**Kick-off: robot arm for the rental fleet**

Our customer hires out robots to machine shops that load lathes and mills for a few months at a time. They need a six-axis industrial robot arm that survives careless handling, coolant and frequent moves. They will take about 1,000 a year. It is a middle-priced product: cost matters, but a breakdown on hire costs them more.

**Work**
- Payload 7 kg, reach 908 mm from the shoulder axis to the wrist centre.
- The load's centre may lie 100 mm ahead of the tool face and 60 mm off its axis.
- Waist turn at least ±150°.
- Waist, shoulder and elbow at 250°/s or more, the three wrist axes at 300°/s or more.
- Repeatability ±0.05 mm.
- With the power off, every axis holds its load.
- If the control fails at full speed, the waist must still stop before it tears its wiring.

**Surroundings**
- Coolant spray and chips: IP65.
- Hirers' fixtures catch on anything that hangs loose.
- Two people carry it: 50 kg at most, without the cabinet.
- The base, without plugs, stands within 400 × 350 mm.

**It must fit**
- Pedestals with four M8 bolts on a 205 mm square.
- Grippers to ISO 9409-1-31.5-4-M5.
- The fleet's control cabinets: six 200 V servo amplifiers and six 24 V brake outputs. Any arm must work with any cabinet.
- Grippers need 24 V at 1 A, ten signals and two 6 mm air lines, available on the forearm.

**Upkeep**
- Drive parts that wear or burn out are changed with the arm on its mount.
- The depot has no measuring machine, yet must restore each joint's zero after a repair.

We have our own sheet-metal, machining, painting and assembly departments. Outside we can call on forges, foundries, die casters, extruders, plastics and rubber moulders, gear cutters, spring makers, harness and board makers, and the bearing and drive catalogues.

---

## What the load asks of each joint

The load's centre lies up to √((85 + 100)² + 60²) = 194 mm from the wrist centre. Stretched out, that is 908 + 194 = 1,102 mm from the shoulder, and gives 7 × 9.81 × 1.102 = 76 N·m there. The arm's own weight adds an estimated 88 N·m. At the elbow the figures are 46 and about 26 N·m. At the wrist the load gives 13.4 N·m, plus at most 1.9 N·m for an estimated 2.3 kg of wrist.

Repeatability decides the reducers. One arcminute of backlash at the shoulder moves the tool face by 993 × 0.00029 = 0.29 mm, nearly six times the allowance.

## Where motors, cables and supports go

| Choice | Taken | Rejected | Why |
|---|---|---|---|
| Reducers | strain-wave with crossed-roller output | planetary | backlash, as above |
| Shoulder motor | below the axis, with a belt | in line with the reducer | 66 + 44 + 130 = 240 mm from the centre plane; the belt layout ends at 135 |
| Waist motor | beside the column | under it, in line | blocks the axis that the cables need |
| Shoulder and elbow | held on both sides | on the reducer only | the elbow reducer's 18 mm bore is too small for a bundle clipped at 16 mm and its sleeve; a second pivot gives 70 mm |
| Cables and air | inside | hose pack outside | easier to change, but fixtures catch it |
| Links | cored sand castings | milled from solid; die cast | closed hollows can't be milled; at 1,000 a year, dies for six large links cost too much |

The upper arm is 435 mm long. The roll axis lies 50 mm off the elbow and the wrist centre 470 mm along it, so reach is 435 + √(470² + 50²) = 908 mm. The three wrist axes meet in one point.

## Torque, axis by axis

Rated torque is motor torque × ratio × 0.72. For the shoulder, 2.39 × 109.9 × 0.72 = 189 N·m. On J6 the reducer sets the limit.

| Axis | Motor, overall ratio | Holds | Rated / peak, N·m | Speed |
|---|---|---|---|---|
| J1 waist | 750 W, 110 | no weight | 189 / 395 | 288°/s |
| J2 shoulder | 750 W, 110 | 164 | 189 / 395 | 321°/s |
| J3 elbow | 400 W, 99 | 72 | 90 / 178 | 360°/s |
| J4 roll | 100 W, 98 | 15 | 22 / 58 | 337°/s |
| J5 bend | 100 W, 80 | 15 | 18 / 29 | 450°/s |
| J6 twist | 100 W, 51 | 4 | 7 / 23 | 720°/s |

J6's motor turns fastest: 120 × 51 = 6,120 rpm of 6,700. That is twice its rated 3,000 rpm, so top speeds are for short moves.

The waist's crossed-roller bearing takes the shoulder's torque as tilt, 164 N·m standing and 395 N·m at peak, and on top of it the sideways push of the speeding arm at shoulder height. The controller has still to be set to keep the sum within an estimated 580 N·m. At the shoulder, eight M8 screws on a 66 mm circle hold the arm to the reducer. Peak torque asks 395 / 0.033 = 12 kN of friction; about 15 kN of preload each, as much as the cast aluminium bears under their heads, gives 8 × 15 × 0.15 = 18 kN.

## Stopping a runaway waist

A steel dog under the column's flange meets an upright pin in the base at 171° either way. Peak torque pushes with 395 / 0.092 = 4.3 kN, or 322 MPa in the pin. S355 of this thickness yields at 345 MPa, so the pin should just stay straight, which has to be tested. A loaded arm at full speed brings an estimated 219 J. The pin bends to take that up and is then renewed. A bush of quenched and tempered steel spreads its edge load into the cast base.

Shoulder and elbow get urethane buffers just past each end of their range. These suit a slow overrun only.

## Pieces, materials and processes

| Pieces | Material | Process | What it asks of the shape |
|---|---|---|---|
| Base, shoulder, upper arm, elbow, forearm, wrist, connector box | A356 | sand cast, milled, painted | draft, core openings, stock on machined faces |
| J1 column | A356 | sand cast, turned, drilled | round form |
| J6 housing | 6061-T6 | milled from plate | bores open to one side |
| Pivots, pulleys, centring ring, bearing cap | 6061-T6 | turned, anodised | pulley teeth milled |
| Tool flange | C45 | turned, milled, nickel plated | standard face |
| J1 stop; its bush | 42CrMo4 | milled; turned | from quenched and tempered bar |
| J1 stop pin | S355 | turned | must bend, not snap |
| Cable sleeves | acetal | turned | smooth, chamfered mouths |
| Covers and tower lid | PC-ABS V0 | injection moulded | 2.5 mm faces, mostly 2° draft |
| Motor plates but J4's; clip bracket | S235 | laser cut, tapped; bracket also bent | plates one thread diameter thick |
| J4 motor plate | S235 angle | sawn, milled | |
| Top, service and wrist plates, base panel | 5052-H32 | laser cut, painted | flat |
| Bottom plate, bearing retainer, pulley discs | DC01 | laser cut, zinc plated | flat |
| Gaskets | closed-cell foam | die cut | flat |
| Encoder board | FR4 | etched, placed | |

Motors, reducers, belts, bearings, seals, receptacles and clips are bought.

## Keeping coolant out

Lip seals close every joint. Covers and plates sit on foam squeezed by a third. Most screws clamp through metal sleeves or rings, so neither foam nor plastic relaxes under them.

## Wiring through five joints

The trunk rises through a 30 mm sleeve in the waist reducer, passes the 70 mm pivots, and follows the roll axis through a 21 mm sleeve. The wrist lead winds through a 35 mm pivot. Free lengths of 565 mm at the waist and 535 mm at the roll axis spread the twist.

The air hoses bend to an estimated 26 to 28 mm there, under the usual 30 mm. That stays open: the coil must widen, or the hose be rated for the tighter bend. One that bursts can make the gripper drop its workpiece, so the manual is to allow only grippers that keep their hold without air, which the buyer has yet to accept, and the hoses' life in this coil must be tested. The forearm's top plate carries the gripper's receptacle and two air unions.

A small board in the connector box stores the arm's zero data, so the arm can change cabinets.

## Building and mending it

1. The waist motor goes into the base from below, then the stop pin and seal. Shoulder, column and reducer are lowered in as one group.
2. The upper arm goes between the cheeks, then its reducer, pivot and motor.
3. The elbow enters the forks with its reducers fitted; forearm and wrist follow.
4. The harness is threaded, clipped and plugged; the covers close last.

The shoulder motor leaves through a window in the right cheek. The J4 motor and belt leave through a window under the elbow's tube. Gauge pins set every zero: in notches across the seams of J1, J4, J5 and J6, and through reamed holes at J2 and J3.

## Check against the brief

- Payload and load offset: met on rated torque; J2 is tightest, 164 of 189 N·m, with the arm's weight still an estimate, and the motor's heat in its closed casting and the reducer's life at that load to be tested.
- Reach: met, 908 mm.
- Waist turn: met, ±170°.
- Speeds: met for single axes, 288°/s and 337°/s at the slowest. The controller must slow some combined moves to protect the reducers.
- Repeatability, IP65, holding with power off: to be tested.
- Coolant and careless handling: not shown. Oil in coolant swells the EPDM gaskets, which must become nitrile foam; the PC-ABS covers have to be tried in the fleet's coolants, and the arm with knocks.
- Runaway waist: to be tested. J2 and J3 have no full-speed stop, and J4 to J6 have software limits only; whether J4 and J5 need stops to save their wiring has to be worked out. A runaway shoulder or elbow could break a casting and bring the arm down on someone, so both need stops that take the loaded arm at full speed; that energy has to be worked out, and thicker buffers may cost some travel. The model that follows has neither these stops nor the J1 riser; both hold up its release, and so do the bend and the test of the air hoses.
- Mass: to be weighed; about 41 kg is expected, without the J1 riser, which must be carried separately.
- Base: met, 335 × 291 mm over the receptacles.
- Pedestal: met, four 9 mm holes on a 205 mm square.
- Gripper face: met, four M5 threads on a 31.5 mm circle, 40 mm spigot.
- Cabinet outputs: met in number and voltage, six of each. Whether the amplifiers give 4.7 A, three times that at peak, and read these encoders must be asked of the buyer.
- Gripper supply: met, 24 V at 1 A, 13 signals, two air lines, but for the hoses' tight bend.
- Nothing to catch: met from base to forearm, where no cable runs outside. The gripper's own leads hang free from there on, a miss still open: the forearm has one M3 thread for a hose clip, and the wrist needs clip points too.
- Drive parts changed on the mount: **missed at J1**, whose motor and belt come out from below and whose reducer is unbolted from there. A bent stop pin, too, is renewed off the mount. The J1 and J4 belts also need the trunk unplugged. J1 needs an open-sided riser between base and pedestal, so that its drive can be reached from below; the riser's height and stiffness have to be worked out, and it lifts the whole arm.
- Zeros without a measuring machine: met by the gauge pins; accuracy to be tested.
- Any cabinet: the zero data travel with the arm; reading them from the fleet's cabinets is to be tested.
- Cost: not costed.

design.py (build123d, millimetres) builds the pieces and their assembly, and ends with product, the parts list, where each made piece names the folder of its shop programs. Its other words: bodies: what moves as one, the first standing still; joins: how the copies of a body hold; joints: a tree, each at 0 in the pose drawn; couples: gears, screws, belts and cables; order: each copy with the way it comes from, and how far; show: about six seconds of the product at work; stands: false if it is held, hung or bolted down; mounted: what a wall, door or bench holds; yearly: how many are made in a year; spec: the ratings, loads, sizes and flows of such a product; drives: what moves each axis; tools: tool points with their payload; harnesses: wires and cables with their ends, holds and runs, cut to length. Part 1 of 4:

FILE: design.py
"""Six-axis industrial arm, 7 kg payload, 908 mm reach. In each link's frame X is forward, Y left and Z up."""
import math
from collections import defaultdict, namedtuple
from functools import cache

from build123d import *


# ---------------------------------------------------------------- axes
SHOULDER_HEIGHT, UPPER_ARM, ELBOW_OFFSET, FOREARM, HAND = 400, 435, 50, 470, 85
POSE = {"J1": -27, "J2": -14, "J3": 103, "J4": 0, "J5": 40, "J6": 0}
RANGE = {"J1": (-170, 170), "J2": (-110, 120), "J3": (0, 165), "J4": (-200, 200), "J5": (-120, 120), "J6": (-360, 360)}
SPEED = {"J1": 288, "J2": 321, "J3": 360, "J4": 337, "J5": 450, "J6": 720}
# Rated: the motor's torque through belt and reducer, at 72%; on J6, whose motor gives 11.7 N m, the reducer's rating.
# Peak: three times the motor's, or the reducer's repeated peak, within which the controller keeps each move by pose and load.
TORQUE = {"J1": (189, 395), "J2": (189, 395), "J3": (90, 178), "J4": (22, 58), "J5": (18, 29), "J6": (7, 23)}

# ---------------------------------------------------------------- shop sizes
WALL, THIN_WALL, STOCK, DRAFT, BLEND = 5, 4, 2, 1.1, 3  # castings
COVER_WALL, COVER_DRAFT = 2.5, 2  # mouldings
FOAM, GASKET = 1.5, 1  # the gaskets of soft closed-cell EPDM, free and squeezed
LIMITER, SEAL_WASHER = {3: 6, 4: 7}, 0.5  # diameter of the ring on which a screw clamps its plate through the gasket
COVER_SLEEVE, SLEEVE_GRIP = {3: 4.5, 4: 6}, 0.08  # the knurled limiter that carries a screw's load through a moulded cover to the casting
FIT, PRESS, LEAD = 0.04, 0.02, 0.5  # play of a pilot, taken off the shaft; grip of a bearing seat; lead-in chamfer
PITCH = {3: 0.5, 4: 0.7, 5: 0.8, 6: 1, 8: 1.25}
TAP_DRILL = {3: 2.5, 4: 3.3, 5: 4.2, 6: 5, 8: 6.8}
CLEAR = {3: 3.4, 4: 4.5, 5: 5.5, 6: 6.6, 8: 9}
CAP_HEAD = {3: (5.5, 2.5), 4: (7, 3), 5: (8.5, 4), 6: (10, 5), 8: (13, 6)}  # ISO 4762: head, key
SUNK_HEAD = {5: (11.2, 3)}  # ISO 10642: head, key
BUTTON_HEAD = {3: (5.7, 2), 4: (7.6, 2.5), 5: (9.5, 3)}  # ISO 7380: head, key
GAUGE, NOTCH_DEEP, NOTCH_LONG = 4, 1.5, 4.5  # at its origin, a gauge pin lies in a notch on each side of a joint's seam
CENTRE = ((0, 0),)


def ring(pcd, count, at=(0, 0), phase=0.5):
    """Evenly spaced spots on a circle; phase is the first one's part of a step."""
    turns = [2 * math.pi * (k + phase) / count for k in range(count)]
    return [(at[0] + pcd / 2 * math.cos(t), at[1] + pcd / 2 * math.sin(t)) for t in turns]


def grid(us, vs):
    return [(u, v) for u in us for v in vs]


def both(*spots):
    """The spots with their mirror images in the upright centre line."""
    return [(side * u, v) for u, v in spots for side in ((1, -1) if u else (1,))]


# ---------------------------------------------------------------- bought drives
# collar: height of the shaft's shoulder; end: the thread in the shaft's end
Motor = namedtuple("Motor", "watts side corner pilot pcd screw screws flange shaft collar reach key end stator brake encoder cap grams amps")
M750 = Motor(750, 80, 102, 70, 90, 6, 4, 8, 19, 8, 40, 6, 5, 80, 30, 20, 58, 2900, 4.7)
M400 = Motor(400, 60, 79, 50, 70, 5, 4, 7, 14, 7.5, 19.5, 5, 5, 70, 28, 18, 50, 1600, 2.6)
M100 = Motor(100, 40, 54, 30, 46, 4, 2, 4, 8, 4.5, 12.5, 3, 3, 50, 28, 18, 34, 630, 1.2)
KEY_SINK, KEY_ROOM = {3: 1.8, 5: 3, 6: 3.5}, {3: 1.4, 5: 2.3, 6: 2.8}  # DIN 6885: depth of the keyway in shaft and hub
END_THREAD, END_SCREW, END_WASHER = {3: 8, 5: 12}, {3: "M3x8", 5: "M5x12"}, (12, 3, 1)

# front, back: the flange's faces behind the output face; gear, race: diameters of the teeth and of the roller race
Reducer = namedtuple("Reducer", "size ratio d pcd screw screws hub hub_pcd hub_screw hub_screws dowel pilot front back length web gear race shaft bore grams")
R32 = Reducer(32, 80, 142, 132, 5, 12, 85, 66, 8, 8, 6, 115, 14, 35, 44, 15, 82, 116, 52, 36, 3200)
R25 = Reducer(25, 80, 110, 102, 4, 12, 90, 77, 4, 12, 4, 90, 13, 31, 40, 5, 64, 90, 38, 18, 1500)
R20 = Reducer(20, 50, 90, 84, 3, 12, 70, 62, 3, 8, 3, 75, 13, 27, 42, 7, 51, 72, 38, 25, 980)
R17 = Reducer(17, 80, 80, 74, 3, 8, 62, 54, 3, 8, 3, 64, 6, 15, 18.5, 3, 43, 63, 25, 8, 420)
R14 = Reducer(14, 50, 70, 64, 3, 8, 56, 48, 3, 8, 3, 54, 9, 18, 23.5, 3, 36, 56, 16, 8, 410)

Belt = namedtuple("Belt", "pitch small large length")
BELTS = {"J1": Belt(5, 28, 38, 400), "J2": Belt(5, 28, 38, 430), "J3": Belt(5, 25, 31, 500), "J4": Belt(3, 24, 46, 183), "J5": Belt(3, 32, 32, 303)}
Tooth = namedtuple("Tooth", "cord root tip mouth depth face rim belt back")  # root, tip: radii of the groove, whose flanks flare to its mouth
TOOTH = {5: Tooth(0.57, 1.5, 0.5, 4.2, 2, 11, 1.5, 9, 1.6), 3: Tooth(0.38, 0.9, 0.25, 2.4, 1.2, 7, 1.5, 6, 1.2)}  # 5MGT and 3MGT


def pulley_radius(pitch, teeth):
    return pitch * teeth / (2 * math.pi) - TOOTH[pitch].cord


def centres(belt):
    """Distance between the shafts that a belt of stock length gives."""
    span = belt.length - belt.pitch * (belt.small + belt.large) / 2
    step = belt.pitch * (belt.large - belt.small) / math.pi
    return (span + math.sqrt(span**2 - 2 * step**2)) / 4


def flange_spots(unit, at=(0, 0)):
    return ring(unit.pcd, unit.screws, at)


def hub_spots(unit, at=(0, 0)):
    return ring(unit.hub_pcd, unit.hub_screws, at)


def dowel_spots(unit, at=(0, 0)):
    return ring(unit.hub_pcd, 2, at, 0)


def input_spots(unit):
    return ring((unit.shaft + unit.bore + 3) / 2, 4)


def motor_spots(motor):
    return ring(motor.pcd, 4)[:: 4 // motor.screws]


# ---------------------------------------------------------------- base
FOOT, FOOT_HIGH, FOOT_CORNER, FOOT_PITCH = 246, 14, 20, 205
FOOT_HOLES = grid(*[(-FOOT_PITCH / 2, FOOT_PITCH / 2)] * 2)
DATUM_X, DATUM_Y = 124.5, 86  # reference pads on the foot's front edge
PLINTH_R, PLINTH_TOP, BARREL_R, BASE_TOP = 121, 42, 112, 221
TOWER_HALF, TOWER_OUT, TOWER_TOP, LID_HIGH = 51, -168, 203, 11
PANEL_X, PANEL_Y, PANEL_Z, PANEL_THICK = 45.5, (-156, -111), (114, 198), 1.5
PANEL_SCREWS = grid((sum(PANEL_Y) / 2,), (PANEL_Z[0] + 6, PANEL_Z[1] - 6))
LID_SCREWS = both((38, -155), (38, -120))
PAD_X, PAD_HALF, PAD_TOP, PAD_WALL = -128, 76, 196, 6
BOX_HALF, BOX_Z, BOX_DEEP, BOX_KNEE, BOX_WALL = 70, (20, 190), 66, 136, 4
BOX_PANEL, BOX_LEDGE, BOX_EARTH, BOX_EARTH_Z = 4, 5, (36, 78), 50  # wall left under the receptacles and under the screws; its earth boss
BOX_SCREWS = both((64, 36), (64, 88), (64, 172))
DECK = (46, 56)  # underside and top of the seat of the J1 reducer
J1_FACE = DECK[1] + R32.back
J1_MOTOR, J1_MOTOR_Z = (0, -centres(BELTS["J1"])), 50
J1_PLATE_SCREWS = both((48, -77), (55, -63))
BOTTOM_RECESS, BOTTOM_THICK, BOTTOM_MOUTH = 4, 1, 106
BOTTOM_SCREWS = both((0, 112), (97, 56), (97, -56), (43, -160))
BOARD_SIZE, BOARD_Z, BOARD_THICK, SPACER = (84, 44), 128, 1.6, 12
BOARD_HOLES = grid((-37, 37), (-17, 17))
EARTH_SCREW, BOND_SCREW, LINK_EARTH, J1_WIRE_WINDOW, PAD_CLIP = (46, 62), (-46, 62), (47, 46), (-30, 168), (-4, 175)
LOCK_WASHER, EARTH_LUG = 0.5, 0.8
DECK_HOLES = both((70, 60), (86, -30))  # by which the casting is held on the mill
BASE_CLIP, BASE_CLIP_Z = (-84, 13), 24
DECK_THICK_R = 80  # the deck is 14 thick round the seat, and tapers from here to 7 at the barrel
# The J1 stop meets the pin at 171 degrees, 43 mm above its bush. Under J1's peak torque (4.3 kN, 322 MPa) the pin stays straight. In an overrun it is meant
# to bend, at 7.8 to 10.6 kN, and is then renewed: 37 degrees at most take up the 219 J of the loaded arm and its drive, and it stays in the way to 50.
# The steel bush takes the edge load of the bending pin and passes it to the cast boss at 82 MPa, half its yield.
STOP_PIN, STOP_TIP, STOP_PIN_Z, STOP_SLEEVE = 18, 16, (93, 198), (19, 18)
STOP_BUSH, STOP_BOSS_Z = 25, (83, 141)
STOP_BOSS = [(-73, 26, 14), (-130, 32, 0)]  # half its plan

# ---------------------------------------------------------------- column and shoulder
COLUMN_D, COLUMN_FLANGE, COLUMN_NECK, COLUMN_FLOOR = 200, (212, 224), 50, 10
COLUMN_PCD, COLUMN_SHOULDER, COLUMN_PLAY, J1_SEAL = 184, 170, 0.12, (200, 215, 7)
COLUMN_SCREWS = both(*[(COLUMN_PCD / 2 * math.cos(math.radians(a)), COLUMN_PCD / 2 * math.sin(math.radians(a))) for a in (-42, -14, 14, 42)])
STOP_SCREWS = [(u, v) for u, v in COLUMN_SCREWS if u > COLUMN_SHOULDER / 2]  # the two in front also hold the J1 stop
STOP_WIDE, STOP_EARS, STOP_BRIDGE, STOP_DOG = 13, (29, 7), (15.5, 12), (5, 28)  # half length and height
STOP_DOWELS, SEAL_LEAD = grid((91.5,), (-10, 10)), (1, 2.5)  # the seal track's lead-in: radial and axial
J1_SLEEVE, J1_SLEEVE_PCD = (34, 30, 72, 50), 43  # outside, bore, length, flange
SKIRT_Z = BASE_TOP + 1
SADDLE = [(114, 254, 0), (61, 292, 5), (55, 304, 5), (40, 315, 12), (-27, 315, 10), (-39, 303, 10), (-39, 256, 5), (-114, 240, 0)]
CHEEK, CHEEK_IN, CHEEK_OUT, SHOULDER_HALF = (92, 56, 108), 71, 113, 134  # teardrop: large radius, small radius, centres
HAUNCH_HALF, HAUNCH_Z, HAUNCH_OUT = 71, (250, 310), 109
J2_FACE, J2_MOTOR_X, J2_MOTOR_Y = 66, 8, 84
J2_MOTOR = (J2_MOTOR_X, SHOULDER_HEIGHT - math.sqrt(centres(BELTS["J2"]) ** 2 - J2_MOTOR_X**2))
J2_PLATE_SCREWS = [(-41, 302), (-46, 330), (46, 330), (20, 318)]
CHEEK_CLIP, TRUNK_WAY = (42, 326), (56, 301)  # the trunk climbs through the front haunch, beside the J2 motor's way out
CHEEK_EARTH, CHEEK_EARTH_Y = (-30, 328), -84
# The J2 motor is drawn out with its pulley through a window in the right cheek, which an apron on that side's cover shuts. About the J2 axis
J2_WINDOW, APRON, APRON_SCREWS = (-33.5, 49.5, -172.5, -105, 12), (-40, 56, SKIRT_Z - SHOULDER_HEIGHT, -108), grid((-34, 50), (-172.5,))
SKIRT_WALL, LUG_IN, LUG_THICK, LUG_Y = 3, 3.3, 6, 119.5  # lugs that take the cover's screws
LUG_STATIONS, LUG_ANGLES = {1: (5, 95), -1: (5, 60)}, (35, 90, 145)  # along the flanks of the left and the right cheek, and round the crown
SHOULDER_FOAM, SHOULDER_GASKET = 3, 2  # free and squeezed: 0.25 of error in the screw holes leaves a quarter of squeeze
J2_PILOT, SEAL_LAND = 3, 2  # depth of the seat that centres the reducer's flange; the shoulder that a seal is pressed to
LIFT_THREADS = {"+X": both((101, 296)), "-X": both((98, 261))}  # M8 in the haunches, for the transport brackets
LIFT_DEEP, SADDLE_PLUG_Y = 14, -5
J2_ORIGIN, ORIGIN_PIN, EAR_THICK = (-12, 102), 6, 12  # with J2 at 0 a pin passes through the cheek's ear into the beam
BUFFER, BUFFER_FOOT, BUFFER_THREAD = (24, 24, 14), 3, 8  # J2 and J3 meet one 1 to 2 degrees past each end of their range; it gives 7 mm before metal meets
J2_BUFFERS = [(75, -46, 292.5, 22), (-74, 0, 250.8, -19)]  # middle of the seat, and its lean
PIVOT_BEARING, PIVOT_SEAL, PIVOT_PCD, PIVOT_STAND = (80, 100, 10), (85, 100, 6), 95, 10  # J2 and J3

# ---------------------------------------------------------------- upper arm
# the beam's side view, as the circles (x, z, radius) that it runs round; a negative radius is hollow
BEAM = [(0, 0, 82), (59, -36, 14), (157, 32, -100), (96, 262, -80), (-3.5, 333, 10), (-28, 336, 10), (-50, 338, -10), (-57, 305, 22), (200, 150, 300),
        (-87, 97, 12), (-82, 64, -17)]
BEAM_HALF, BEAM_EDGE, HUB_WALL = 68, 8, 10
BEAM_RIBS, BEAM_POST = (150, 195), (22, 22)
SETTING_BORE = 20  # through the hub's wall, bored with the J2 pilot; the bearing seat opposite is bored on it
FORK_EARTH, FORK_EARTH_Y = (42, -66), -80
FORK, FORK_TILT, FORK_IN, FORK_OUT, ARM_HALF = (74, 52, 182), 12.5, 67, 92, 106
FORK_SCREWS = both((0, 65.5), (64, -16), (50, -130), (0, -225.5))
J3_FACE, FORK_FLOOR = 66, 74
J3_MOTOR = (0, -centres(BELTS["J3"]))
J3_PLATE_SLOTS, FORK_CLIP = grid((-38, 38), (-8, 8)), (13, -112)
FORK_HOLES = both((30, -133))  # by which the casting is held on the mill
J3_SEAL = (90, 115, 6)
J3_RING, J3_RING_PCD, J3_RING_SINK = (46, 40, 62, 3), 55, 3  # centres the reducer in the fork: outside, bore, flange and its thickness
J3_ORIGIN = FORK_SCREWS[1]  # with J3 at 90 and this screw of the right cover out, a 3 mm pin passes into the elbow

# ---------------------------------------------------------------- elbow
HEAD = [(3, 3, 71), (-36, 32, 35), (-36, -32, 35), (0, -1, 69), (54, -44, 19)]
HEAD_HALF, HEAD_EDGE, HEAD_BACK = 64, 8, -68
SEAM = 280  # where the forearm turns on the elbow
# sections of the tube: x, half width, underside, top, corner radius
TUBE = [(-60, 42, 8, 50, 18), (-42, 50, 2, 80, 24), (-18, 53, -2, 94, 28), (12, 54, -3, 101, 32), (45, 55, -3, 103, 34),
        (85, 57, -3, 103, 32), (135, 60, -3, 103, 27), (185, 61, -3, 103, 24), (235, 62, -3, 103, 22), (282, 62, -3, 103, 20)]
HEAD_CLIP, HEAD_CLIP_Y, HEAD_EARTH = (-7, 29), 15, (35, -11)
# The harness clip stands on a bracket from the hatch, which leaves the J3 axis free for the boring head: thickness, its strip's edges, the end of its foot
BRACKET_THICK, BRACKET_Z, BRACKET_FOOT, BRACKET_SCREWS = 2.5, (-2, 20), 34, grid((29,), (3, 15))
HATCH, HATCH_HIGH, HATCH_SCREWS = (104, 62), 8, grid((-44, 44), (-23, 23))
SIDE_PAD, FOLD_BUFFER, J3_BUFFER_THREAD = (75, 91, 10, 33), (94, 8), 9.5
HORN_ANGLE, HORN_REACH, HORN_THICK = 157, 96, 12  # carries the buffer for the stretched end of J3
J4_FACE, J4_SEAL, J4_MOTOR_ANGLE = SEAM + 2.5, (70, 95, 5), -30
J4_MOTOR = ring(2 * centres(BELTS["J4"]), 1, phase=J4_MOTOR_ANGLE / 360)[0]
BULKHEAD = 8  # the wall that carries the J4 reducer, and the one that closes the tube's end round the seal
SERVICE_PLATE, SERVICE_THICK, SERVICE_WINDOW = (108, 250, 40), 3, (115, 240, 33)  # the J4 motor and belt come out through it
SERVICE_SEAT, SERVICE_FRAME, SERVICE_BOSS, SERVICE_SCREWS = 1.5, 3, 7, grid((113, 245), (-35, 35))
# The J4 motor's plate is an angle, screwed from the service window up against a rib. A countersunk screw beside its foot wedges it outward to tension the belt.
J4_MOTOR_X, J4_RIB, J4_SEAT = 223.5, (229, 41, 15.5), 9  # the rib's back, half width and top; its milled underside
J4_FOOT, J4_TRAVEL, J4_RAMP = (-10, 28, SERVICE_WINDOW[1]), 3, 1  # the foot's ends, and its edge, which slides along the seat's wall; the chamfer that the wedge bears on
J4_FOOT_SCREWS, J4_WEDGE = grid((234,), (-2, 20)), (234, -14)
J4_SLEEVE, J4_SLEEVE_PCD = (24, 21, 54, 52), 45

# ---------------------------------------------------------------- forearm
FORE_BACK, FORE_HIGH, FORE_HALF, FORE_EDGE, NOSE_R = SEAM + 0.5 - FOREARM, 53, 62, 20, 49
FORE_SEAT, TINE_IN, TINE_FLOOR, CROTCH, FORE_WALL = 50, 42, 46, -73, 8
FORE_SCREWS = [(37, 0), *grid((-62, -181), (-35, 35))]
TOP_PLATE, TOP_SEAT, TOP_THICK = (-187, -74, 40), 49.5, 2
TOP_SCREWS = grid((-182, -79), (-35, 35))
SPARE_THREAD = (-36, 46)  # for the user's hose clip; a screw blanks it
CAP = (70, 6)  # closes the opening through which the J4 screws are driven
J5_FACE, J5_MOTOR_X, J5_MOTOR_Y = 41, -centres(BELTS["J5"]), 43
J5_PLATE_SLOTS = grid((-11, 11), (-26, 26))
WRIST_BEARING, J5_SEAL = (25, 37, 7), (62, 85, 3)
TINE_BEARING, WRIST_SEAL, WRIST_PIVOT_PCD = (40, 52, 7), (42, 50, 3), 50  # a 6808, wide enough for the wrist lead to wind through its pivot
# The J5 input runs in a 6805, whose outer ring also centres the reducer on the tine, and on its tail pin in a 688 behind the wave generator.
J5_SINK, J5_INPUT, TAIL_BEARING, TAIL_Z, TAIL_CAP_D = 2, (2.5, 11.5), (8, 16, 5), 12, 46  # depths behind the reducer's output face
# The 6805 locates the shaft both ways: the pulley's screws clamp its inner ring against a shim on the wave generator, and a retainer holds its outer ring down.
J5_SHIM, J5_NIP, J5_RETAINER = (28, R17.web + 0.1 - J5_SINK), 0.1, (34, 61, 1)  # the journal ends short by the nip; the retainer's bore, outside and thickness
FORE_POST, FORE_POST_Z, POST_LONG, POST_THREAD, TINE_CLIP = (-169, 13), -43, 35, 14, (-66, 7)
FORE_EARTH, FORE_EARTH_Y = (-152, -35), J5_MOTOR_Y
AIR_OUTLETS, USER_OUTLET = grid((-131,), (-12, 12)), (-104, 0)

# ---------------------------------------------------------------- wrist
WRIST_R, WRIST_HALF, WRIST_FRONT, WRIST_UNDER = 48, 40, 46, -49
WRIST_PLATE, WRIST_PLATE_SCREWS, WRIST_WINDOW = (-33, 45, 37), [(-17, -32), (-17, 32), (40, -17), (40, 17)], (-27, 32)
WRIST_TAIL, WRIST_CLIP, WRIST_CLIP_Z = (-48.5, 12, 11.5), (25, -1.5), -30  # room for the J6 encoder; the ledge for the lead's clip
WRIST_EARTH = (25, 12)  # on a second ledge
NOSE_D, NOSE_SQUARE, NOSE_FOOT, NOSE_LONG, NOSE_FLOOR = 78, 79, 6, 25, 9
NOSE_SCREWS, NOSE_PILOT, NOSE_SPIGOT = grid((-31, 31), (-31, 31)), 60, 2
J6_FACE, J6_SEAL = WRIST_FRONT + NOSE_FLOOR + R14.back, (56, 72, 3.5)
J6_HUB = [J6_FACE - WRIST_FRONT + NOSE_SPIGOT - z for z in (M100.reach + 0.5, M100.collar)]  # ends of the wave generator's hub, behind the output face
FLANGE_D, SPIGOT_D, SPIGOT_HIGH, RECESS_D, TOOL_PCD = 64, 40, 6, 20, 31.5  # ISO 9409-1-31.5-4-M5
FLANGE_EAR = 5  # half width of the ear that carries J6's origin notch out to the housing's radius
FLANGE_CAP = (RECESS_D, 4)  # shuts the recess off from the J6 input shaft

# receptacles and air unions, which go through their panel from behind: thread, its length, length inside, bore
SOCKETS = {"Power receptacle": (36, 19, 9, 30), "Signal receptacle": (24, 19, 9, 19), "User receptacle": (20, 7, 8, 15), "Air union": (12, 7, 10, 6)}
JAM_NUT, SOCKET_FLAT = 3, 1  # a receptacle's flat keeps it from turning in its D-hole
BOX_SOCKETS = [("Power receptacle", 0, 72), ("Signal receptacle", -34, 110), ("User receptacle", 34, 110), ("Air union", -34, 50), ("Air union", 34, 50)]
CLIPS = {"Trunk clip": (16, 13, 4, 12), "Harness clip": (14, 13, 4, 12), "Lead clip": (5, 7, 3, 8)}  # bore, screw to bore, screw, width
CLIP_BAND = 1.2


# ================================================================ sketches and features
def circles(d, spots=CENTRE):
    with BuildSketch(mode=Mode.PRIVATE) as sketch:
        with Locations(*spots):
            Circle(d / 2)
    return sketch.sketch


def oblong(u0, u1, v0, v1, corner=0):
    with BuildSketch(mode=Mode.PRIVATE) as sketch:
        with Locations(((u0 + u1) / 2, (v0 + v1) / 2)):
            Rectangle(abs(u1 - u0), abs(v1 - v0))
        if corner:
            fillet(sketch.vertices(), corner)
    return sketch.sketch


def slots(width, travel, spots, angle=90):
    with BuildSketch(mode=Mode.PRIVATE) as sketch:
        with Locations(*spots):
            SlotCenterToCenter(travel, width, rotation=angle)
    return sketch.sketch


def rounded(corners):
    """A polygon through (u, v, corner radius), counter-clockwise."""
    with BuildSketch(mode=Mode.PRIVATE) as sketch:
        Polygon(*[corner[:2] for corner in corners], align=None)
        for u, v, radius in corners:
            if radius:
                fillet(sketch.vertices().sort_by_distance((u, v, 0))[0], radius)
    return sketch.sketch


def wrapped(wheels, inset=0):
    """The outline that runs counter-clockwise round circles (u, v, radius), like a belt."""
    wheels = [(Vector(u, v), radius - inset) for u, v, radius in wheels]
    spans = []
    for (a, ra), (b, rb) in zip(wheels, wheels[1:] + wheels[:1]):
        heading = (b - a).normalized().rotate(Axis.Z, math.degrees(math.asin((ra - rb) / (b - a).length)))
        outward = heading.rotate(Axis.Z, -90)
        spans.append((a + outward * ra, b + outward * rb, heading))
    with BuildSketch(mode=Mode.PRIVATE) as sketch:
        with BuildLine():
            for (start, end, heading), following in zip(spans, spans[1:] + spans[:1]):
                Line(start, end)
                TangentArc(end, following[0], tangent=heading)
        make_face()
    return sketch.sketch


def merged(*outlines, less=(), within=None):
    with BuildSketch(mode=Mode.PRIVATE) as sketch:
        for outline in outlines:
            add(outline)
        for outline in less:
            add(outline, mode=Mode.SUBTRACT)
        if within:
            add(within, mode=Mode.INTERSECT)
    return sketch.sketch


def teardrop(sizes, inset=0):
    large, small, length = sizes
    return wrapped([(0, 0, large), (0, -length, small)], inset)


def level(axis, at):
    """The sketch plane across an axis. Its coordinates are (y, z) across X, (x, z) across Y and (x, y) across Z."""
    return {"X": Plane.YZ.offset(at), "Y": Plane.XZ.offset(-at), "Z": Plane.XY.offset(at)}[axis]


def extruded(outline, axis, start, end, draft=0, edge=0):
    """A sketch extruded along an axis, with draft toward the end and a radius round the end face."""
    with BuildPart(mode=Mode.PRIVATE) as block:
        extrude(outline, abs(end - start), taper=draft)
        if edge:
            fillet(block.edges().group_by(Axis.Z)[-1], edge)
        if (end < start) != (axis == "Y"):
            mirror(about=Plane.XY, mode=Mode.REPLACE)
    return block.part.moved(level(axis, start).location)


def revolved(profile, places=(Location(),)):
    """A profile of (radius, z) revolved about Z, once at each place."""
    with BuildPart(mode=Mode.PRIVATE) as body:
        with BuildSketch(Plane.XZ):
            Polygon(*dict.fromkeys(profile), align=None)
        revolve(axis=Axis.Z)
    return [body.part.moved(place) for place in places]


def pad(outline, axis, start, end, draft=0, edge=0, mode=Mode.ADD):
    add(extruded(outline, axis, start, end, draft, edge), mode=mode)


def pocket(outline, axis, start, end, draft=0, edge=0):
    pad(outline, axis, start, end, draft, edge, Mode.SUBTRACT)


def turned(profile, places=(Location(),), mode=Mode.ADD):
    add(revolved(profile, places), mode=mode)


def creases(part, hollow=True):
    """The part's sharp inside edges, or its sharp outside ones."""
    normals = defaultdict(list)
    for face in part.faces():
        for edge in face.edges():
            normals[edge].append(face.normal_at(edge @ 0.5))
    return [edge for edge, (a, *others) in normals.items() for b in others
            if a.dot(b) < 0.95 and part.is_inside(edge @ 0.5 + (a - b).normalized() * 0.2) == hollow]


WAYS = {"+X": (1, 0, 0), "-X": (-1, 0, 0), "+Y": (0, 1, 0), "-Y": (0, -1, 0), "+Z": (0, 0, 1), "-Z": (0, 0, -1)}


def seat(way, at, spot=(0, 0), turn=0):
    """A place on a face that looks along way: its Z points that way, its X along the sketch plane's first axis."""
    plane = level(way[1], at)
    return Plane(plane.from_local_coords(spot), plane.x_dir, WAYS[way]).location * Rot(0, 0, turn)


def seats(way, at, spots):
    return [seat(way, at, spot) for spot in spots]


# A machined feature opens toward way, from top down to floor along that axis.
Cut = namedtuple("Cut", "kind name way top floor shape size")


def outward(way):
    return 1 if way[0] == "+" else -1


def faced(name, way, floor, outline, stock=STOCK):
    """An open face."""
    return Cut("face", name, way, floor + outward(way) * stock, floor, outline, 0)


def milled(name, way, top, floor, outline, cutter):
    """A pocket, window or rim whose corners suit the cutter."""
    return Cut("pocket", name, way, top, floor, outline, cutter)


def recess(name, way, top, floor, d, spots=CENTRE):
    """A round pocket or spot face."""
    return Cut("recess", name, way, top, floor, spots, d)


def bored(name, way, top, floor, d, spots=CENTRE):
    """An H7 seat with a lead-in."""
    return Cut("bore", name, way, top, floor, spots, d)


def line_bored(name, way, top, floor, d, spots=CENTRE):
    """An H7 seat that is roughed from its own side, and finished from the other in line with the seat opposite."""
    return [Cut("rough", name, way, top, floor, spots, d), Cut("line", name, ("-" if way[0] == "+" else "+") + way[1], floor, top + outward(way), spots, d)]


def spot_faced(name, way, top, floor, d, spots):
    return Cut("spot", name, way, top, floor, spots, d)


def origin_notch(way, top, radius, angle, about=(0, 0), long=NOTCH_LONG):
    """A round-bottomed notch in a rim of this radius."""
    return recess("origin notch", way, top, top - outward(way) * long, GAUGE, ring(2 * (radius - NOTCH_DEEP) + GAUGE, 1, about, angle / 360))


def back_faced(name, way, top, floor, d, spots=CENTRE):
    """A round face that a disc cutter reaches through a bore."""
    return Cut("back", name, way, top, floor, spots, d)


def drilled(name, way, top, floor, d, spots):
    return Cut("drill", name, way, top, floor, spots, d)


def reamed(name, way, top, floor, d, spots):
    return Cut("ream", name, way, top, floor, spots, d)


def tapped(name, way, top, depth, m, spots):
    return Cut("tap", name, way, top, top - outward(way) * depth, spots, m)


def earth_point(way, at, spot):
    """A spot face that stays bare, and the thread for its earth screw."""
    return [spot_faced("earth boss", way, at + outward(way) * STOCK, at, 13, [spot]), tapped("earth screw", way, at, 8.5, 4, [spot])]


def tap_drill_depth(m, depth):
    """Depth of the drill's point under a thread of this depth."""
    return depth + 2 * PITCH[m] + 0.3 * TAP_DRILL[m]


def thread_profile(m, depth):
    core, point = TAP_DRILL[m] / 2, tap_drill_depth(m, depth)
    return [(0, LEAD), (m / 2, LEAD), (m / 2, -depth), (core, -depth), (core, 0.6 * core - point), (0, -point)]


def machine(cuts):
    """Takes machined features off the part that is being built: faces and seats first, then the holes."""
    pockets, holes = [], []
    for kind, _, way, top, floor, shape, size in cuts:
        depth, r, above = abs(top - floor), size / 2, top + outward(way) * LEAD
        if kind == "tap":
            holes += revolved(thread_profile(size, depth), seats(way, top, shape))
        elif kind in ("drill", "ream"):
            holes.append(extruded(circles(size, shape), way[1], above, floor))
        elif kind in ("bore", "rough"):
            pockets += revolved([(0, LEAD), (r + 2 * LEAD, LEAD), (r, -LEAD), (r, -depth), (0, -depth)], seats(way, top, shape))
        elif kind in ("recess", "back", "spot"):
            pockets.append(extruded(circles(size, shape), way[1], top if kind == "back" else above, floor))
        elif kind != "line":
            pockets.append(extruded(shape, way[1], above, floor))
    add(pockets, mode=Mode.SUBTRACT)
    add(holes, mode=Mode.SUBTRACT)


# ================================================================ base
SLOPE = math.tan(math.radians(DRAFT))
SIDES = (("+Y", 1), ("-Y", -1))


def tower_outline(inset=0):
    return oblong(-TOWER_HALF + inset, TOWER_HALF - inset, TOWER_OUT + inset, -60, 14 - inset)


def bottom_outline(margin):
    """Plan of the barrel and the tower under the base, margin outside the barrel's mouth."""
    r, half, out = BOTTOM_MOUTH + 11, TOWER_HALF - 1, TOWER_OUT + 1
    return wrapped([(0, 0, r), (-half - 20, -120, -20), (-half + 12, out + 12, 12), (half - 12, out + 12, 12), (half + 20, -120, -20)], 11 - margin)


@cache
def base_skin():
    with BuildPart() as skin:
        pad(circles(2 * (BARREL_R + SLOPE * BASE_TOP)), "Z", 0, BASE_TOP + STOCK, DRAFT)
        pad(circles(2 * PLINTH_R), "Z", -STOCK, PLINTH_TOP, 1.5, 2.5)
        fillet(creases(skin.part), 2)
        pad(tower_outline(), "Z", -STOCK, TOWER_TOP + STOCK, DRAFT)
        pad(oblong(PAD_X - 5.5, -60, -PAD_HALF, PAD_HALF, 8), "Z", -STOCK, PAD_TOP, DRAFT, 3)
        fillet([edge for edge in creases(skin.part) if edge.center().Z < TOWER_TOP], 2)
        pad(oblong(-FOOT / 2, FOOT / 2, -FOOT / 2, FOOT / 2, FOOT_CORNER), "Z", -STOCK, FOOT_HIGH, 2, 3)
        fillet([edge for edge in creases(skin.part) if round(edge.center().Z) == FOOT_HIGH], BLEND)
        for y in (-DATUM_Y, DATUM_Y):
            pad(oblong(FOOT / 2 - 10, DATUM_X + STOCK, y - 13, y + 13, 2), "Z", -STOCK, FOOT_HIGH - 4, 2)
    return skin.part


def deck_haunch():
    """Thickens the deck from below, all round but for the J1 motor's plate."""
    low = DECK[0] - STOCK
    with BuildPart(mode=Mode.PRIVATE) as haunch:
        turned([(R32.d / 2, low), (DECK_THICK_R, low), (BARREL_R + 2, J1_MOTOR_Z + 1.5), (R32.d / 2, DECK[1])])
        pocket(oblong(-69, 69, -130, -48, 4), "Z", low - 1, DECK[1] + 1)
    return haunch.part


@cache
def base_room():
    """The hollow of the base."""
    with BuildPart() as room:
        pad(circles(2 * (BARREL_R + SLOPE * BASE_TOP - WALL)), "Z", FOOT_HIGH - 2, BASE_TOP - 14, DRAFT, BLEND)
        pad(tower_outline(WALL), "Z", -STOCK, TOWER_TOP - 12, DRAFT, BLEND)
        pad(oblong(PAD_X + PAD_WALL, -60, -PAD_HALF + WALL, PAD_HALF - WALL, 5), "Z", FOOT_HIGH - 2, PAD_TOP - WALL, DRAFT)
        pad(circles(2 * BOTTOM_MOUTH), "Z", -STOCK, BASE_TOP + STOCK)
        pad(oblong(-30, 30, TOWER_OUT + 11, -121, 6), "Z", TOWER_TOP - 14, TOWER_TOP + STOCK)
        # the deck with its seat for the reducer and the opening for the motor
        pocket(merged(circles(300), less=[circles(R32.pilot - 2 * STOCK), oblong(-42, 42, -200, J1_MOTOR[1] + 43, 6), oblong(-60, 60, -200, -104)]), "Z", J1_MOTOR_Z + 1, DECK[1] + STOCK)
        pocket(merged(circles(R32.d + 6), less=[circles(R32.pilot - 2 * STOCK)]), "Z", DECK[0] - STOCK, DECK[1])
        add(deck_haunch(), mode=Mode.SUBTRACT)
        pocket(circles(14, J1_PLATE_SCREWS), "Z", J1_MOTOR_Z - STOCK, DECK[1])
        pocket(circles(11, [BASE_CLIP]), "Z", BASE_CLIP_Z - STOCK, DECK[1])
        pocket(circles(12, BOTTOM_SCREWS[-2:]), "Z", -STOCK, FOOT_HIGH)
        pocket(oblong(PANEL_X - 4.5, 60, TOWER_OUT, -104), "Z", PANEL_Z[0] - 8, TOWER_TOP)  # thicker wall behind the panel
        pocket(rounded([*STOP_BOSS, *[(u, -v, r) for u, v, r in STOP_BOSS[::-1]]]), "Z", *STOP_BOSS_Z)
    return room.part


def base_cuts():
    y0, y1, z0, z1 = *PANEL_Y, *PANEL_Z
    board = [(u, BOARD_Z + v) for u, v in BOARD_HOLES]
    return [
        faced("sole", "-Z", 0, oblong(PAD_X - 7, FOOT / 2 + 5, TOWER_OUT - 1, FOOT / 2 + 1)),
        milled("bottom plate recess", "-Z", 0, BOTTOM_RECESS, merged(bottom_outline(13), less=[circles(180)]), 20),
        recess("face under the J1 screws", "-Z", DECK[0] - STOCK, DECK[0], R32.d),
        bored("J1 pilot", "-Z", DECK[0], DECK[1] + STOCK + 1, R32.pilot),
        back_faced("J1 reducer seat", "-Z", DECK[1], DECK[1] + 6, R32.d + 2),
        recess("motor plate bosses", "-Z", J1_MOTOR_Z - STOCK, J1_MOTOR_Z, 17, J1_PLATE_SCREWS),
        recess("clip boss", "-Z", BASE_CLIP_Z - STOCK, BASE_CLIP_Z, 17, [BASE_CLIP]),
        drilled("floor bolts", "-Z", 0, FOOT_HIGH + 1, CLEAR[8], FOOT_HOLES),
        drilled("J1 screws", "-Z", DECK[0], DECK[1] + 1, CLEAR[R32.screw], flange_spots(R32)),
        tapped("motor plate", "-Z", J1_MOTOR_Z, 10, 5, J1_PLATE_SCREWS),
        tapped("clip", "-Z", BASE_CLIP_Z, 9, 4, [BASE_CLIP]),
        tapped("bottom plate", "-Z", BOTTOM_RECESS, 5.5, 3, BOTTOM_SCREWS),
        milled("reference pads", "-Z", 0, FOOT_HIGH - 3, oblong(DATUM_X, DATUM_X + 22, -DATUM_Y - 26, DATUM_Y + 26, 10.5), 20),
        recess("top rim", "+Z", BASE_TOP + STOCK, BASE_TOP, 2 * BARREL_R + 8),
        bored("J1 seal seat", "+Z", BASE_TOP, BASE_TOP - J1_SEAL[2] - 1, J1_SEAL[1]),
        milled("lid seat", "+Z", TOWER_TOP + STOCK, TOWER_TOP, merged(oblong(-80, 80, TOWER_OUT - 4, -70), less=[circles(2 * BARREL_R + 2)]), 20),
        recess("floor bolt spot faces", "+Z", FOOT_HIGH, FOOT_HIGH - 1.5, 18, FOOT_HOLES),
        tapped("lid", "+Z", TOWER_TOP, 8, 3, LID_SCREWS),
        reamed("stop bush", "+Z", STOP_BOSS_Z[1], STOP_PIN_Z[0], STOP_BUSH, [(-COLUMN_PCD / 2, 0)]),
        origin_notch("+Z", BASE_TOP, BARREL_R, 135),
        faced("connector box seat", "-X", PAD_X, oblong(-PAD_HALF - 1, PAD_HALF + 1, -3, PAD_TOP + 1), 5.5),
        milled("harness window", "-X", PAD_X, PAD_X + 10, oblong(-32, 32, 24, 48, 8), 12),
        recess("J1 wire window", "-X", PAD_X, PAD_X + 11, 22, [J1_WIRE_WINDOW]),
        tapped("connector box", "-X", PAD_X, 11.5, 4, BOX_SCREWS),
        tapped("earth screws", "-X", PAD_X, 10, 4, [EARTH_SCREW, BOND_SCREW, LINK_EARTH]),
        tapped("board spacers and clip", "-X", PAD_X, 11, 3, [*board, PAD_CLIP]),
        milled("panel seat", "+X", TOWER_HALF, PANEL_X, oblong(y0 - 1, y1 + 1, z0 - 2, z1 + 2, 4.5), 8),
        milled("panel window", "+X", PANEL_X, PANEL_X - 5, oblong(y0 + 7, y1 - 7, z0 + 12, z1 - 12, 6), 8),
        tapped("panel", "+X", PANEL_X, 6, 3, PANEL_SCREWS),
    ]


def make_base():
    with BuildPart() as base:
        add(base_skin())
        add(base_room(), mode=Mode.SUBTRACT)
        pocket(circles(CLEAR[6], DECK_HOLES), "Z", DECK[0] - STOCK, DECK[1] + STOCK)
        machine(base_cuts())
    return base.part


# ================================================================ J1 column
@cache
def column_skin():
    low, (under, top) = J1_FACE - 2 - STOCK, COLUMN_FLANGE
    with BuildPart() as skin:
        turned([(0, low), (COLUMN_NECK - 2, low), (COLUMN_NECK, 160), (82, under - STOCK), (COLUMN_D / 2 + STOCK, under - STOCK),
                (COLUMN_D / 2 + STOCK + 0.5, top + STOCK), (0, top + STOCK)])
        fillet(creases(skin.part), BLEND)
    return skin.part


@cache
def column_room():
    floor, (under, top) = J1_FACE + COLUMN_FLOOR + STOCK, COLUMN_FLANGE
    with BuildPart() as room:
        turned([(0, floor), (COLUMN_NECK - 8, floor), (COLUMN_NECK - 6, 162), (76, under), (78, top + STOCK), (0, top + STOCK)])
        fillet([edge for edge in creases(room.part, hollow=False) if edge.center().Z < top], 2)
    return room.part


def column_cuts():
    floor, (under, top) = J1_FACE + COLUMN_FLOOR, COLUMN_FLANGE
    return [
        recess("face under the hub screws", "+Z", floor + STOCK, floor, 82),
        drilled("flange screws", "+Z", top, under - 1, CLEAR[6], COLUMN_SCREWS),
        reamed("stop dowels", "+Z", top, under - 1, 6, STOP_DOWELS),
        drilled("hub screws", "-Z", J1_FACE, floor + 1, CLEAR[R32.hub_screw], hub_spots(R32)),
        reamed("hub dowels", "-Z", J1_FACE, floor + 1, R32.dowel, dowel_spots(R32)),
        tapped("sleeve", "-Z", J1_FACE, COLUMN_FLOOR + 1, 3, ring(J1_SLEEVE_PCD, 4)),
    ]


def make_j1_column():
    foot, rim, (under, top) = J1_FACE - 2, (COLUMN_D - COLUMN_PLAY) / 2, COLUMN_FLANGE
    with BuildPart() as column:
        add(column_skin())
        add(column_room(), mode=Mode.SUBTRACT)
        turned([(0, foot), (COLUMN_SHOULDER / 2, foot), (COLUMN_SHOULDER / 2, under), (rim - SEAL_LEAD[0], under), (rim, under + SEAL_LEAD[1]),
                (rim, top), (0, top)], mode=Mode.INTERSECT)
        machine([bored("reducer pilot", "-Z", foot, J1_FACE, R32.hub), bored("sleeve seat", "-Z", J1_FACE, J1_FACE + COLUMN_FLOOR + STOCK, J1_SLEEVE[0]), *column_cuts()])
    return column.part


# ================================================================ shoulder
J2_AXIS = (0, SHOULDER_HEIGHT)


def cheek_outline(inset=0):
    return Pos(*J2_AXIS) * teardrop(CHEEK, inset)


def rim_places(side, inset):
    """Places on the flanks and the crown of a cheek's teardrop, about its large end; X points outward."""
    large, small, length = CHEEK
    lean = math.degrees(math.asin((large - small) / length))
    flanks = [Rot(0, 0, 90 - flank * (90 + lean)) * Pos(large - inset, -flank * station) for flank in (1, -1) for station in LUG_STATIONS[side]]
    return flanks + [Rot(0, 0, angle) * Pos(large - inset, 0) for angle in LUG_ANGLES]


def lug_outlines(side):
    return merged(*[Pos(*J2_AXIS) * place * oblong(-LUG_THICK, 2, -7, 7, 2) for place in rim_places(side, LUG_IN)])


def lug_places(side, inset):
    """Where the shoulder cover's screws enter one cheek; Z points outward."""
    return [level("Y", side * LUG_Y).location * Pos(*J2_AXIS) * place * Rot(0, 90, 0) for place in rim_places(side, inset)]


def apron_outline(margin=0, below=0):
    back, front, low, high = APRON
    return oblong(back - margin, front + margin, low - below, high, 5 + margin)


def j2_window(inset=0):
    back, front, low, high, corner = J2_WINDOW
    return oblong(back + inset, front - inset, low + inset, high, corner - inset)


def j2_buffer_places():
    return [Pos(x, y, z) * Rot(0, lean, 0) for x, y, z, lean in J2_BUFFERS]


def saddle_plug_place():
    """A plugged thread in the middle of the saddle's front step."""
    (x0, z0, _), (x1, z1, _) = SADDLE[1:3]
    return Pos((x0 + x1) / 2, SADDLE_PLUG_Y, (z0 + z1) / 2) * Rot(0, math.degrees(math.atan2(z1 - z0, x0 - x1)), 0)


def lift_places():
    return [at for way, spots in LIFT_THREADS.items() for at in seats(way, outward(way) * (HAUNCH_HALF - 0.3), spots)]


def saddle_outline(inset=0):
    with BuildSketch(mode=Mode.PRIVATE) as sketch:
        add(rounded([(SADDLE[0][0], 200, 0), *SADDLE, (SADDLE[-1][0], 200, 0)]))
        if inset:
            offset(amount=-inset)
    return sketch.sketch


@cache
def shoulder_skin():
    with BuildPart() as skin:
        pad(circles(2 * BARREL_R), "Z", SKIRT_Z - STOCK, SHOULDER_HEIGHT)
        pad(saddle_outline(), "Y", -SHOULDER_HALF, SHOULDER_HALF, mode=Mode.INTERSECT)
        for _, side in SIDES:
            pad(cheek_outline(-1), "Y", side * CHEEK_IN, side * (CHEEK_OUT + STOCK), DRAFT)
            pad(oblong(-HAUNCH_HALF, HAUNCH_HALF, *HAUNCH_Z, 6), "Y", side * CHEEK_IN, side * HAUNCH_OUT, DRAFT, 3)
        fillet(creases(skin.part), BLEND)
        pad(Pos(*J2_AXIS) * apron_outline(1, STOCK + 1), "Y", -CHEEK_IN, -CHEEK_OUT - STOCK, DRAFT)
        u, v = J2_ORIGIN
        pad(Pos(*J2_AXIS) * wrapped([(u, v, 7), (u - 10, v - 16, 5), (u + 14, v - 14, 4)]), "Y", CHEEK_IN, CHEEK_IN + EAR_THICK, DRAFT)
        half = BUFFER[0] / 2 + 1
        add([extruded(oblong(-half, half, -half, half, 4), "Z", -16, 0).moved(at) for at in j2_buffer_places()])
    return skin.part


@cache
def shoulder_room():
    """The hollow of the shoulder."""
    floor, pivot = CHEEK_IN + WALL, -BEAM_HALF - PIVOT_STAND
    with BuildPart() as room:
        pad(circles(2 * (BARREL_R - WALL)), "Z", SKIRT_Z + WALL, SHOULDER_HEIGHT)
        pad(saddle_outline(WALL), "Y", -SHOULDER_HALF, SHOULDER_HALF, mode=Mode.INTERSECT)
        pad(circles(COLUMN_D - 8), "Z", SKIRT_Z - STOCK, SKIRT_Z + WALL)
        for u, v in COLUMN_SCREWS:
            pocket(slots(14, 20, [(u * 1.11, v * 1.11)], math.degrees(math.atan2(v, u))), "Z", SKIRT_Z - STOCK, SKIRT_Z + (21 if u > 0 else 28))
        add(extruded(circles(12), "Z", -9, 0).moved(j2_buffer_places()[1]), mode=Mode.SUBTRACT)
        for _, side in SIDES:
            pad(cheek_outline(SKIRT_WALL), "Y", side * (CHEEK_OUT + STOCK), side * floor, edge=BLEND)
            pad(oblong(-HAUNCH_HALF + WALL, HAUNCH_HALF - WALL, HAUNCH_Z[0] + WALL, HAUNCH_Z[1] - WALL, 4), "Y", side * floor, side * (HAUNCH_OUT - WALL))
            pocket(lug_outlines(side), "Y", side * (CHEEK_OUT - 8), side * (CHEEK_OUT + STOCK))
        pad(Pos(*J2_AXIS) * j2_window(STOCK), "Y", -floor - WALL, -CHEEK_OUT - STOCK)
        pad(circles(19, [TRUNK_WAY]), "Y", -floor, -floor - 22)
        pocket(circles(11, [CHEEK_EARTH]), "Y", -CHEEK_IN, CHEEK_EARTH_Y - STOCK)
        pocket(circles(R32.d + 10, [J2_AXIS]), "Y", CHEEK_IN, J2_FACE + R32.front + J2_PILOT)
        for way, spots in LIFT_THREADS.items():
            bosses = slots(14, 4, [(u + math.copysign(2, u), v) for u, v in spots], 0)
            pocket(bosses, "X", outward(way) * HAUNCH_HALF, outward(way) * (HAUNCH_HALF - LIFT_DEEP - 7))
        pocket(circles(13, J2_PLATE_SCREWS), "Y", CHEEK_IN, J2_MOTOR_Y + STOCK)
        pocket(merged(circles(PIVOT_PCD + 11, [J2_AXIS]), circles(11, [CHEEK_CLIP])), "Y", -CHEEK_IN, pivot - STOCK)
        pad(circles(PIVOT_SEAL[1] - 8 - 2 * STOCK, [J2_AXIS]), "Y", CHEEK_IN, CHEEK_OUT)
        pad(circles(PIVOT_SEAL[0] - 2 * STOCK, [J2_AXIS]), "Y", -CHEEK_IN, -CHEEK_OUT)
    return room.part


@cache
def shoulder_lugs():
    with BuildPart() as lugs:
        for _, side in SIDES:
            pad(lug_outlines(side), "Y", side * (CHEEK_OUT + STOCK), side * (LUG_Y + 4))
    return lugs.part

def shoulder_cuts():
    flange, pivot = J2_FACE + R32.front, -BEAM_HALF - PIVOT_STAND
    rim = merged(cheek_outline(LUG_IN - 21), less=[cheek_outline(LUG_IN)])
    return [
        recess("skirt", "-Z", SKIRT_Z - STOCK - 1, SKIRT_Z, 2 * BARREL_R + 36),
        bored("column pilot", "-Z", SKIRT_Z, COLUMN_FLANGE[1], COLUMN_D),
        tapped("column", "-Z", COLUMN_FLANGE[1], 15, 6, COLUMN_SCREWS),
        origin_notch("-Z", SKIRT_Z, BARREL_R, 135),
        *[milled("cover seat", way, side * (LUG_Y + 4), side * CHEEK_OUT, rim, 20) for way, side in SIDES],
        bored("J2 reducer seat", "+Y", flange + J2_PILOT, flange, R32.d, [J2_AXIS]),
        bored("J2 seal seat", "+Y", flange, CHEEK_IN + SEAL_LAND, PIVOT_SEAL[1], [J2_AXIS]),
        recess("hub opening", "+Y", CHEEK_IN + SEAL_LAND, CHEEK_IN - 1, PIVOT_SEAL[1] - 8, [J2_AXIS]),
        reamed("origin hole", "+Y", CHEEK_IN + EAR_THICK, CHEEK_IN - 1, ORIGIN_PIN, [(J2_ORIGIN[0], SHOULDER_HEIGHT + J2_ORIGIN[1])]),
        recess("motor plate bosses", "+Y", J2_MOTOR_Y + STOCK, J2_MOTOR_Y, 17, J2_PLATE_SCREWS),
        tapped("J2 reducer", "+Y", flange, 11, R32.screw, flange_spots(R32, J2_AXIS)),
        tapped("motor plate", "+Y", J2_MOTOR_Y, 9.3, 5, J2_PLATE_SCREWS),
        recess("pivot seat", "-Y", pivot - STOCK, pivot, PIVOT_PCD + 13, [J2_AXIS]),
        *line_bored("pivot bore", "-Y", pivot, 1 - CHEEK_IN, PIVOT_SEAL[0], [J2_AXIS]),
        recess("clip boss", "-Y", pivot - STOCK, pivot, 17, [CHEEK_CLIP]),
        tapped("pivot", "-Y", pivot, 9, 4, ring(PIVOT_PCD, 6, J2_AXIS)),
        tapped("clip", "-Y", pivot, 9, 4, [CHEEK_CLIP]),
        milled("apron seat", "-Y", -CHEEK_OUT - STOCK, -CHEEK_OUT, Pos(*J2_AXIS) * apron_outline(6, 6), 20),
        milled("motor window", "-Y", -CHEEK_OUT, pivot - STOCK, Pos(*J2_AXIS) * j2_window(), 20),
        tapped("apron", "-Y", -CHEEK_OUT, 7, 3, [(u, SHOULDER_HEIGHT + v) for u, v in APRON_SCREWS]),
        *earth_point("-Y", CHEEK_EARTH_Y, CHEEK_EARTH),
    ]


def make_shoulder():
    with BuildPart() as shoulder:
        add(shoulder_skin())
        add(shoulder_room(), mode=Mode.SUBTRACT)
        add(shoulder_lugs())
        machine(shoulder_cuts())
        turned(thread_profile(3, LUG_THICK + 1), lug_places(1, LUG_IN) + lug_places(-1, LUG_IN), Mode.SUBTRACT)
        turned(thread_profile(4, BUFFER_THREAD), j2_buffer_places(), Mode.SUBTRACT)
        turned(thread_profile(6, WALL + 3), [saddle_plug_place()], Mode.SUBTRACT)
        turned(thread_profile(8, LIFT_DEEP), lift_places(), Mode.SUBTRACT)
    return shoulder.part


# ================================================================ upper arm
J3_AXIS = (0, UPPER_ARM)
ON_FORK = Pos(*J3_AXIS) * Rot(0, 0, -FORK_TILT)  # the teardrop's place in the arm's side view


def on_fork(spots, about=(0, 0)):
    return [tuple((ON_FORK * Pos(u + about[0], v + about[1])).position)[:2] for u, v in spots]


@cache
def upper_arm_skin():
    with BuildPart() as skin:
        for _, side in SIDES:
            pad(wrapped(BEAM), "Y", 0, side * BEAM_HALF, DRAFT, BEAM_EDGE)
        for _, side in SIDES:
            pad(ON_FORK * teardrop(FORK, -0.5), "Y", side * FORK_IN, side * (FORK_OUT + STOCK), DRAFT)
            pad(merged(wrapped(BEAM, 1.6), within=ON_FORK * teardrop(FORK, -0.5)), "Y", side * (BEAM_HALF - BEAM_EDGE), side * FORK_IN)
        pad(circles(R25.hub - 2, [J3_AXIS]), "Y", J3_FACE - STOCK, FORK_IN)
        fillet(ShapeList(creases(skin.part)).group_by(Axis.Z, tol_digits=0)[0], BLEND)
    return skin.part


@cache
def upper_arm_room():
    """The hollow of the beam and the forks."""
    inside, floor = BEAM_HALF - WALL, FORK_IN + WALL
    z = J3_MOTOR[1]
    bearing = -BEAM_HALF + PIVOT_SEAL[2] + PIVOT_BEARING[2]
    with BuildPart() as room:
        pad(wrapped(BEAM, WALL + 0.6), "Y", 0, inside, 0, 4)
        pad(wrapped(BEAM, WALL + 0.6), "Y", 0, -inside, 0, 4)
        for rib in BEAM_RIBS:
            pocket(merged(oblong(-120, 60, -70, 70), less=[oblong(-84, 42 - rib / 6, 8 - inside, inside - 8, 12)]), "Z", rib - 2, rib + 2)
        pocket(circles(R32.hub + 6), "Y", J2_FACE - HUB_WALL - STOCK, BEAM_HALF)
        pocket(circles(ORIGIN_PIN + 8, [J2_ORIGIN]), "Y", BEAM_HALF - 11, BEAM_HALF)
        pocket(circles(PIVOT_BEARING[1] + 12), "Y", -BEAM_HALF, bearing + 4)
        pad(circles(PIVOT_BEARING[1] - 6), "Y", -BEAM_HALF, 0)
        for _, side in SIDES:
            pad(ON_FORK * teardrop(FORK, WALL), "Y", side * (FORK_OUT + STOCK), side * floor, edge=BLEND)
            pocket(circles(11, on_fork(FORK_SCREWS)), "Y", side * floor, side * (FORK_OUT + STOCK))
        pocket(merged(circles(R25.hub - 2, [J3_AXIS]), ON_FORK * oblong(-70, 70, z - 60, z + 41)), "Y", floor, FORK_FLOOR + STOCK)
        pocket(merged(circles(PIVOT_PCD + 11, [J3_AXIS]), circles(11, on_fork([FORK_CLIP]))), "Y", -floor, -FORK_FLOOR - STOCK)
        pocket(circles(11, on_fork([FORK_EARTH])), "Y", -floor, FORK_EARTH_Y - STOCK)
        pad(ON_FORK * oblong(-32, 32, z - 33, z + 33, 10), "Y", inside - 5, FORK_OUT)
        pad(ON_FORK * oblong(-32, 32, z - 34, z + 42, 14), "Y", 5 - inside, -FORK_OUT)
        pad(circles(R25.shaft + 4, [J3_AXIS]), "Y", J3_FACE - STOCK, FORK_OUT)
        pad(circles(PIVOT_SEAL[0] - 2 * STOCK, [J3_AXIS]), "Y", -FORK_IN, -FORK_OUT)
    return room.part


def upper_arm_cuts():
    rim = ON_FORK * merged(teardrop(FORK, -4), less=[teardrop(FORK, 17)])
    inner, z, hub = J2_FACE - HUB_WALL, J3_MOTOR[1], BEAM[0][2]
    return [
        *[milled("cover seat", way, side * (FORK_OUT + STOCK), side * FORK_OUT, rim, 20) for way, side in SIDES],
        milled("gate", "+Y", 54, -1, oblong(-25, 25, -hub - 21, 1 - hub, 10.2), 20),
        bored("J2 pilot", "+Y", BEAM_HALF, J2_FACE, R32.hub),
        bored("setting bore", "+Y", J2_FACE, inner - STOCK - 1, SETTING_BORE),
        recess("face under the J3 screws", "+Y", FORK_FLOOR + STOCK, FORK_FLOOR, R25.hub, [J3_AXIS]),
        *line_bored("ring seat", "+Y", FORK_FLOOR, J3_FACE - STOCK - 1, J3_RING[0], [J3_AXIS]),
        tapped("centring ring", "+Y", FORK_FLOOR, 9, 3, ring(J3_RING_PCD, 3, J3_AXIS, 0.75)),
        reamed("origin hole", "+Y", BEAM_HALF, BEAM_HALF - 6, ORIGIN_PIN, [J2_ORIGIN]),
        milled("motor plate seat", "+Y", FORK_FLOOR + STOCK, FORK_FLOOR, ON_FORK * oblong(-45, 45, z - 36, z + 36, 28), 20),
        drilled("J2 screws", "+Y", J2_FACE, inner - STOCK - 1, CLEAR[R32.hub_screw], hub_spots(R32)),
        reamed("J2 dowels", "+Y", J2_FACE, inner - STOCK - 1, R32.dowel, dowel_spots(R32)),
        drilled("J3 screws", "+Y", FORK_FLOOR, J3_FACE - STOCK - 1, CLEAR[R25.hub_screw], hub_spots(R25, J3_AXIS)),
        reamed("J3 dowels", "+Y", FORK_FLOOR, J3_FACE - STOCK - 1, R25.dowel, dowel_spots(R25, J3_AXIS)),
        tapped("harness post", "+Y", J2_FACE, HUB_WALL + 4, 4, [BEAM_POST]),
        tapped("motor plate", "+Y", FORK_FLOOR, 13, 4, on_fork(J3_PLATE_SLOTS, J3_MOTOR)),
        *[tapped("cover", way, side * FORK_OUT, 9, 4, on_fork(FORK_SCREWS)) for way, side in SIDES],
        bored("J2 bearing seat", "-Y", -BEAM_HALF, -BEAM_HALF + PIVOT_SEAL[2] + PIVOT_BEARING[2], PIVOT_BEARING[1] - PRESS),
        recess("face under the J2 screws", "-Y", inner - STOCK, inner, 82),
        recess("pivot seat", "-Y", -FORK_FLOOR - STOCK, -FORK_FLOOR, PIVOT_PCD + 13, [J3_AXIS]),
        bored("pivot bore", "-Y", -FORK_FLOOR, 1 - FORK_IN, PIVOT_SEAL[0], [J3_AXIS]),
        recess("clip boss", "-Y", -FORK_FLOOR - STOCK, -FORK_FLOOR, 22, on_fork([FORK_CLIP])),
        tapped("pivot", "-Y", -FORK_FLOOR, 9, 4, ring(PIVOT_PCD, 6, J3_AXIS)),
        tapped("clip", "-Y", -FORK_FLOOR, 13, 4, on_fork([FORK_CLIP])),
        *earth_point("-Y", FORK_EARTH_Y, *on_fork([FORK_EARTH])),
        back_faced("J3 reducer face", "-Y", J3_FACE - 4, J3_FACE, R25.hub, [J3_AXIS]),
        reamed("origin hole", "-Y", -FORK_OUT, 1 - FORK_IN, 3, on_fork([J3_ORIGIN])),
    ]


def make_upper_arm():
    with BuildPart() as arm:
        add(upper_arm_skin())
        add(upper_arm_room(), mode=Mode.SUBTRACT)
        pocket(circles(CLEAR[6], on_fork(FORK_HOLES)), "Y", -FORK_OUT, FORK_OUT)
        machine(upper_arm_cuts())
    return arm.part


# ================================================================ elbow
J4_AXIS = (0, ELBOW_OFFSET)


def service_window(inset=0):
    back, front, half = SERVICE_WINDOW
    return oblong(back + inset, front - inset, inset - half, half - inset, 6.5 - inset)


def j3_buffer_places():
    """Under the tube, and on the horn."""
    return [seat("-Z", TUBE[-1][2] - 0.5, FOLD_BUFFER), Rot(0, -HORN_ANGLE, 0) * Pos(HORN_REACH, 0, -BUFFER[2])]


def tube_section(x, half, under, top, corner, inset=0):
    half, under, top, corner = half - inset, under + inset, top - inset, corner - inset
    drop = half * SLOPE
    return level("X", x) * rounded([(0, under, 0), (half, under + drop, corner), (half, top - drop, corner),
                                    (0, top, 0), (-half, top - drop, corner), (-half, under + drop, corner)])


@cache
def elbow_skin():
    with BuildPart() as skin:
        for _, side in SIDES:
            pad(wrapped(HEAD), "Y", 0, side * HEAD_HALF, DRAFT, HEAD_EDGE)
        loft([tube_section(*row) for row in TUBE])
        fillet(creases(skin.part), 2 * BLEND)
        half, under = BUFFER[0] / 2, TUBE[-1][2] - 0.5
        horn = rounded([(70, -BUFFER[2], 0), (66, -BUFFER[2] - 2 * HORN_THICK, 0), (HORN_REACH + half, -BUFFER[2] - HORN_THICK, 5), (HORN_REACH + half, -BUFFER[2], 0)])
        for _, side in SIDES:
            pad(oblong(*SIDE_PAD, 3), "Y", side * 40, side * HEAD_HALF, 2, 2)
            pad(Rot(0, 0, HORN_ANGLE) * horn, "Y", 0, side * (half + 1), DRAFT)
            pad(oblong(FOLD_BUFFER[0] - half, FOLD_BUFFER[0] + half, under, under + 3), "Y", 0, FOLD_BUFFER[1] + side * (half + 1), DRAFT)
    return skin.part
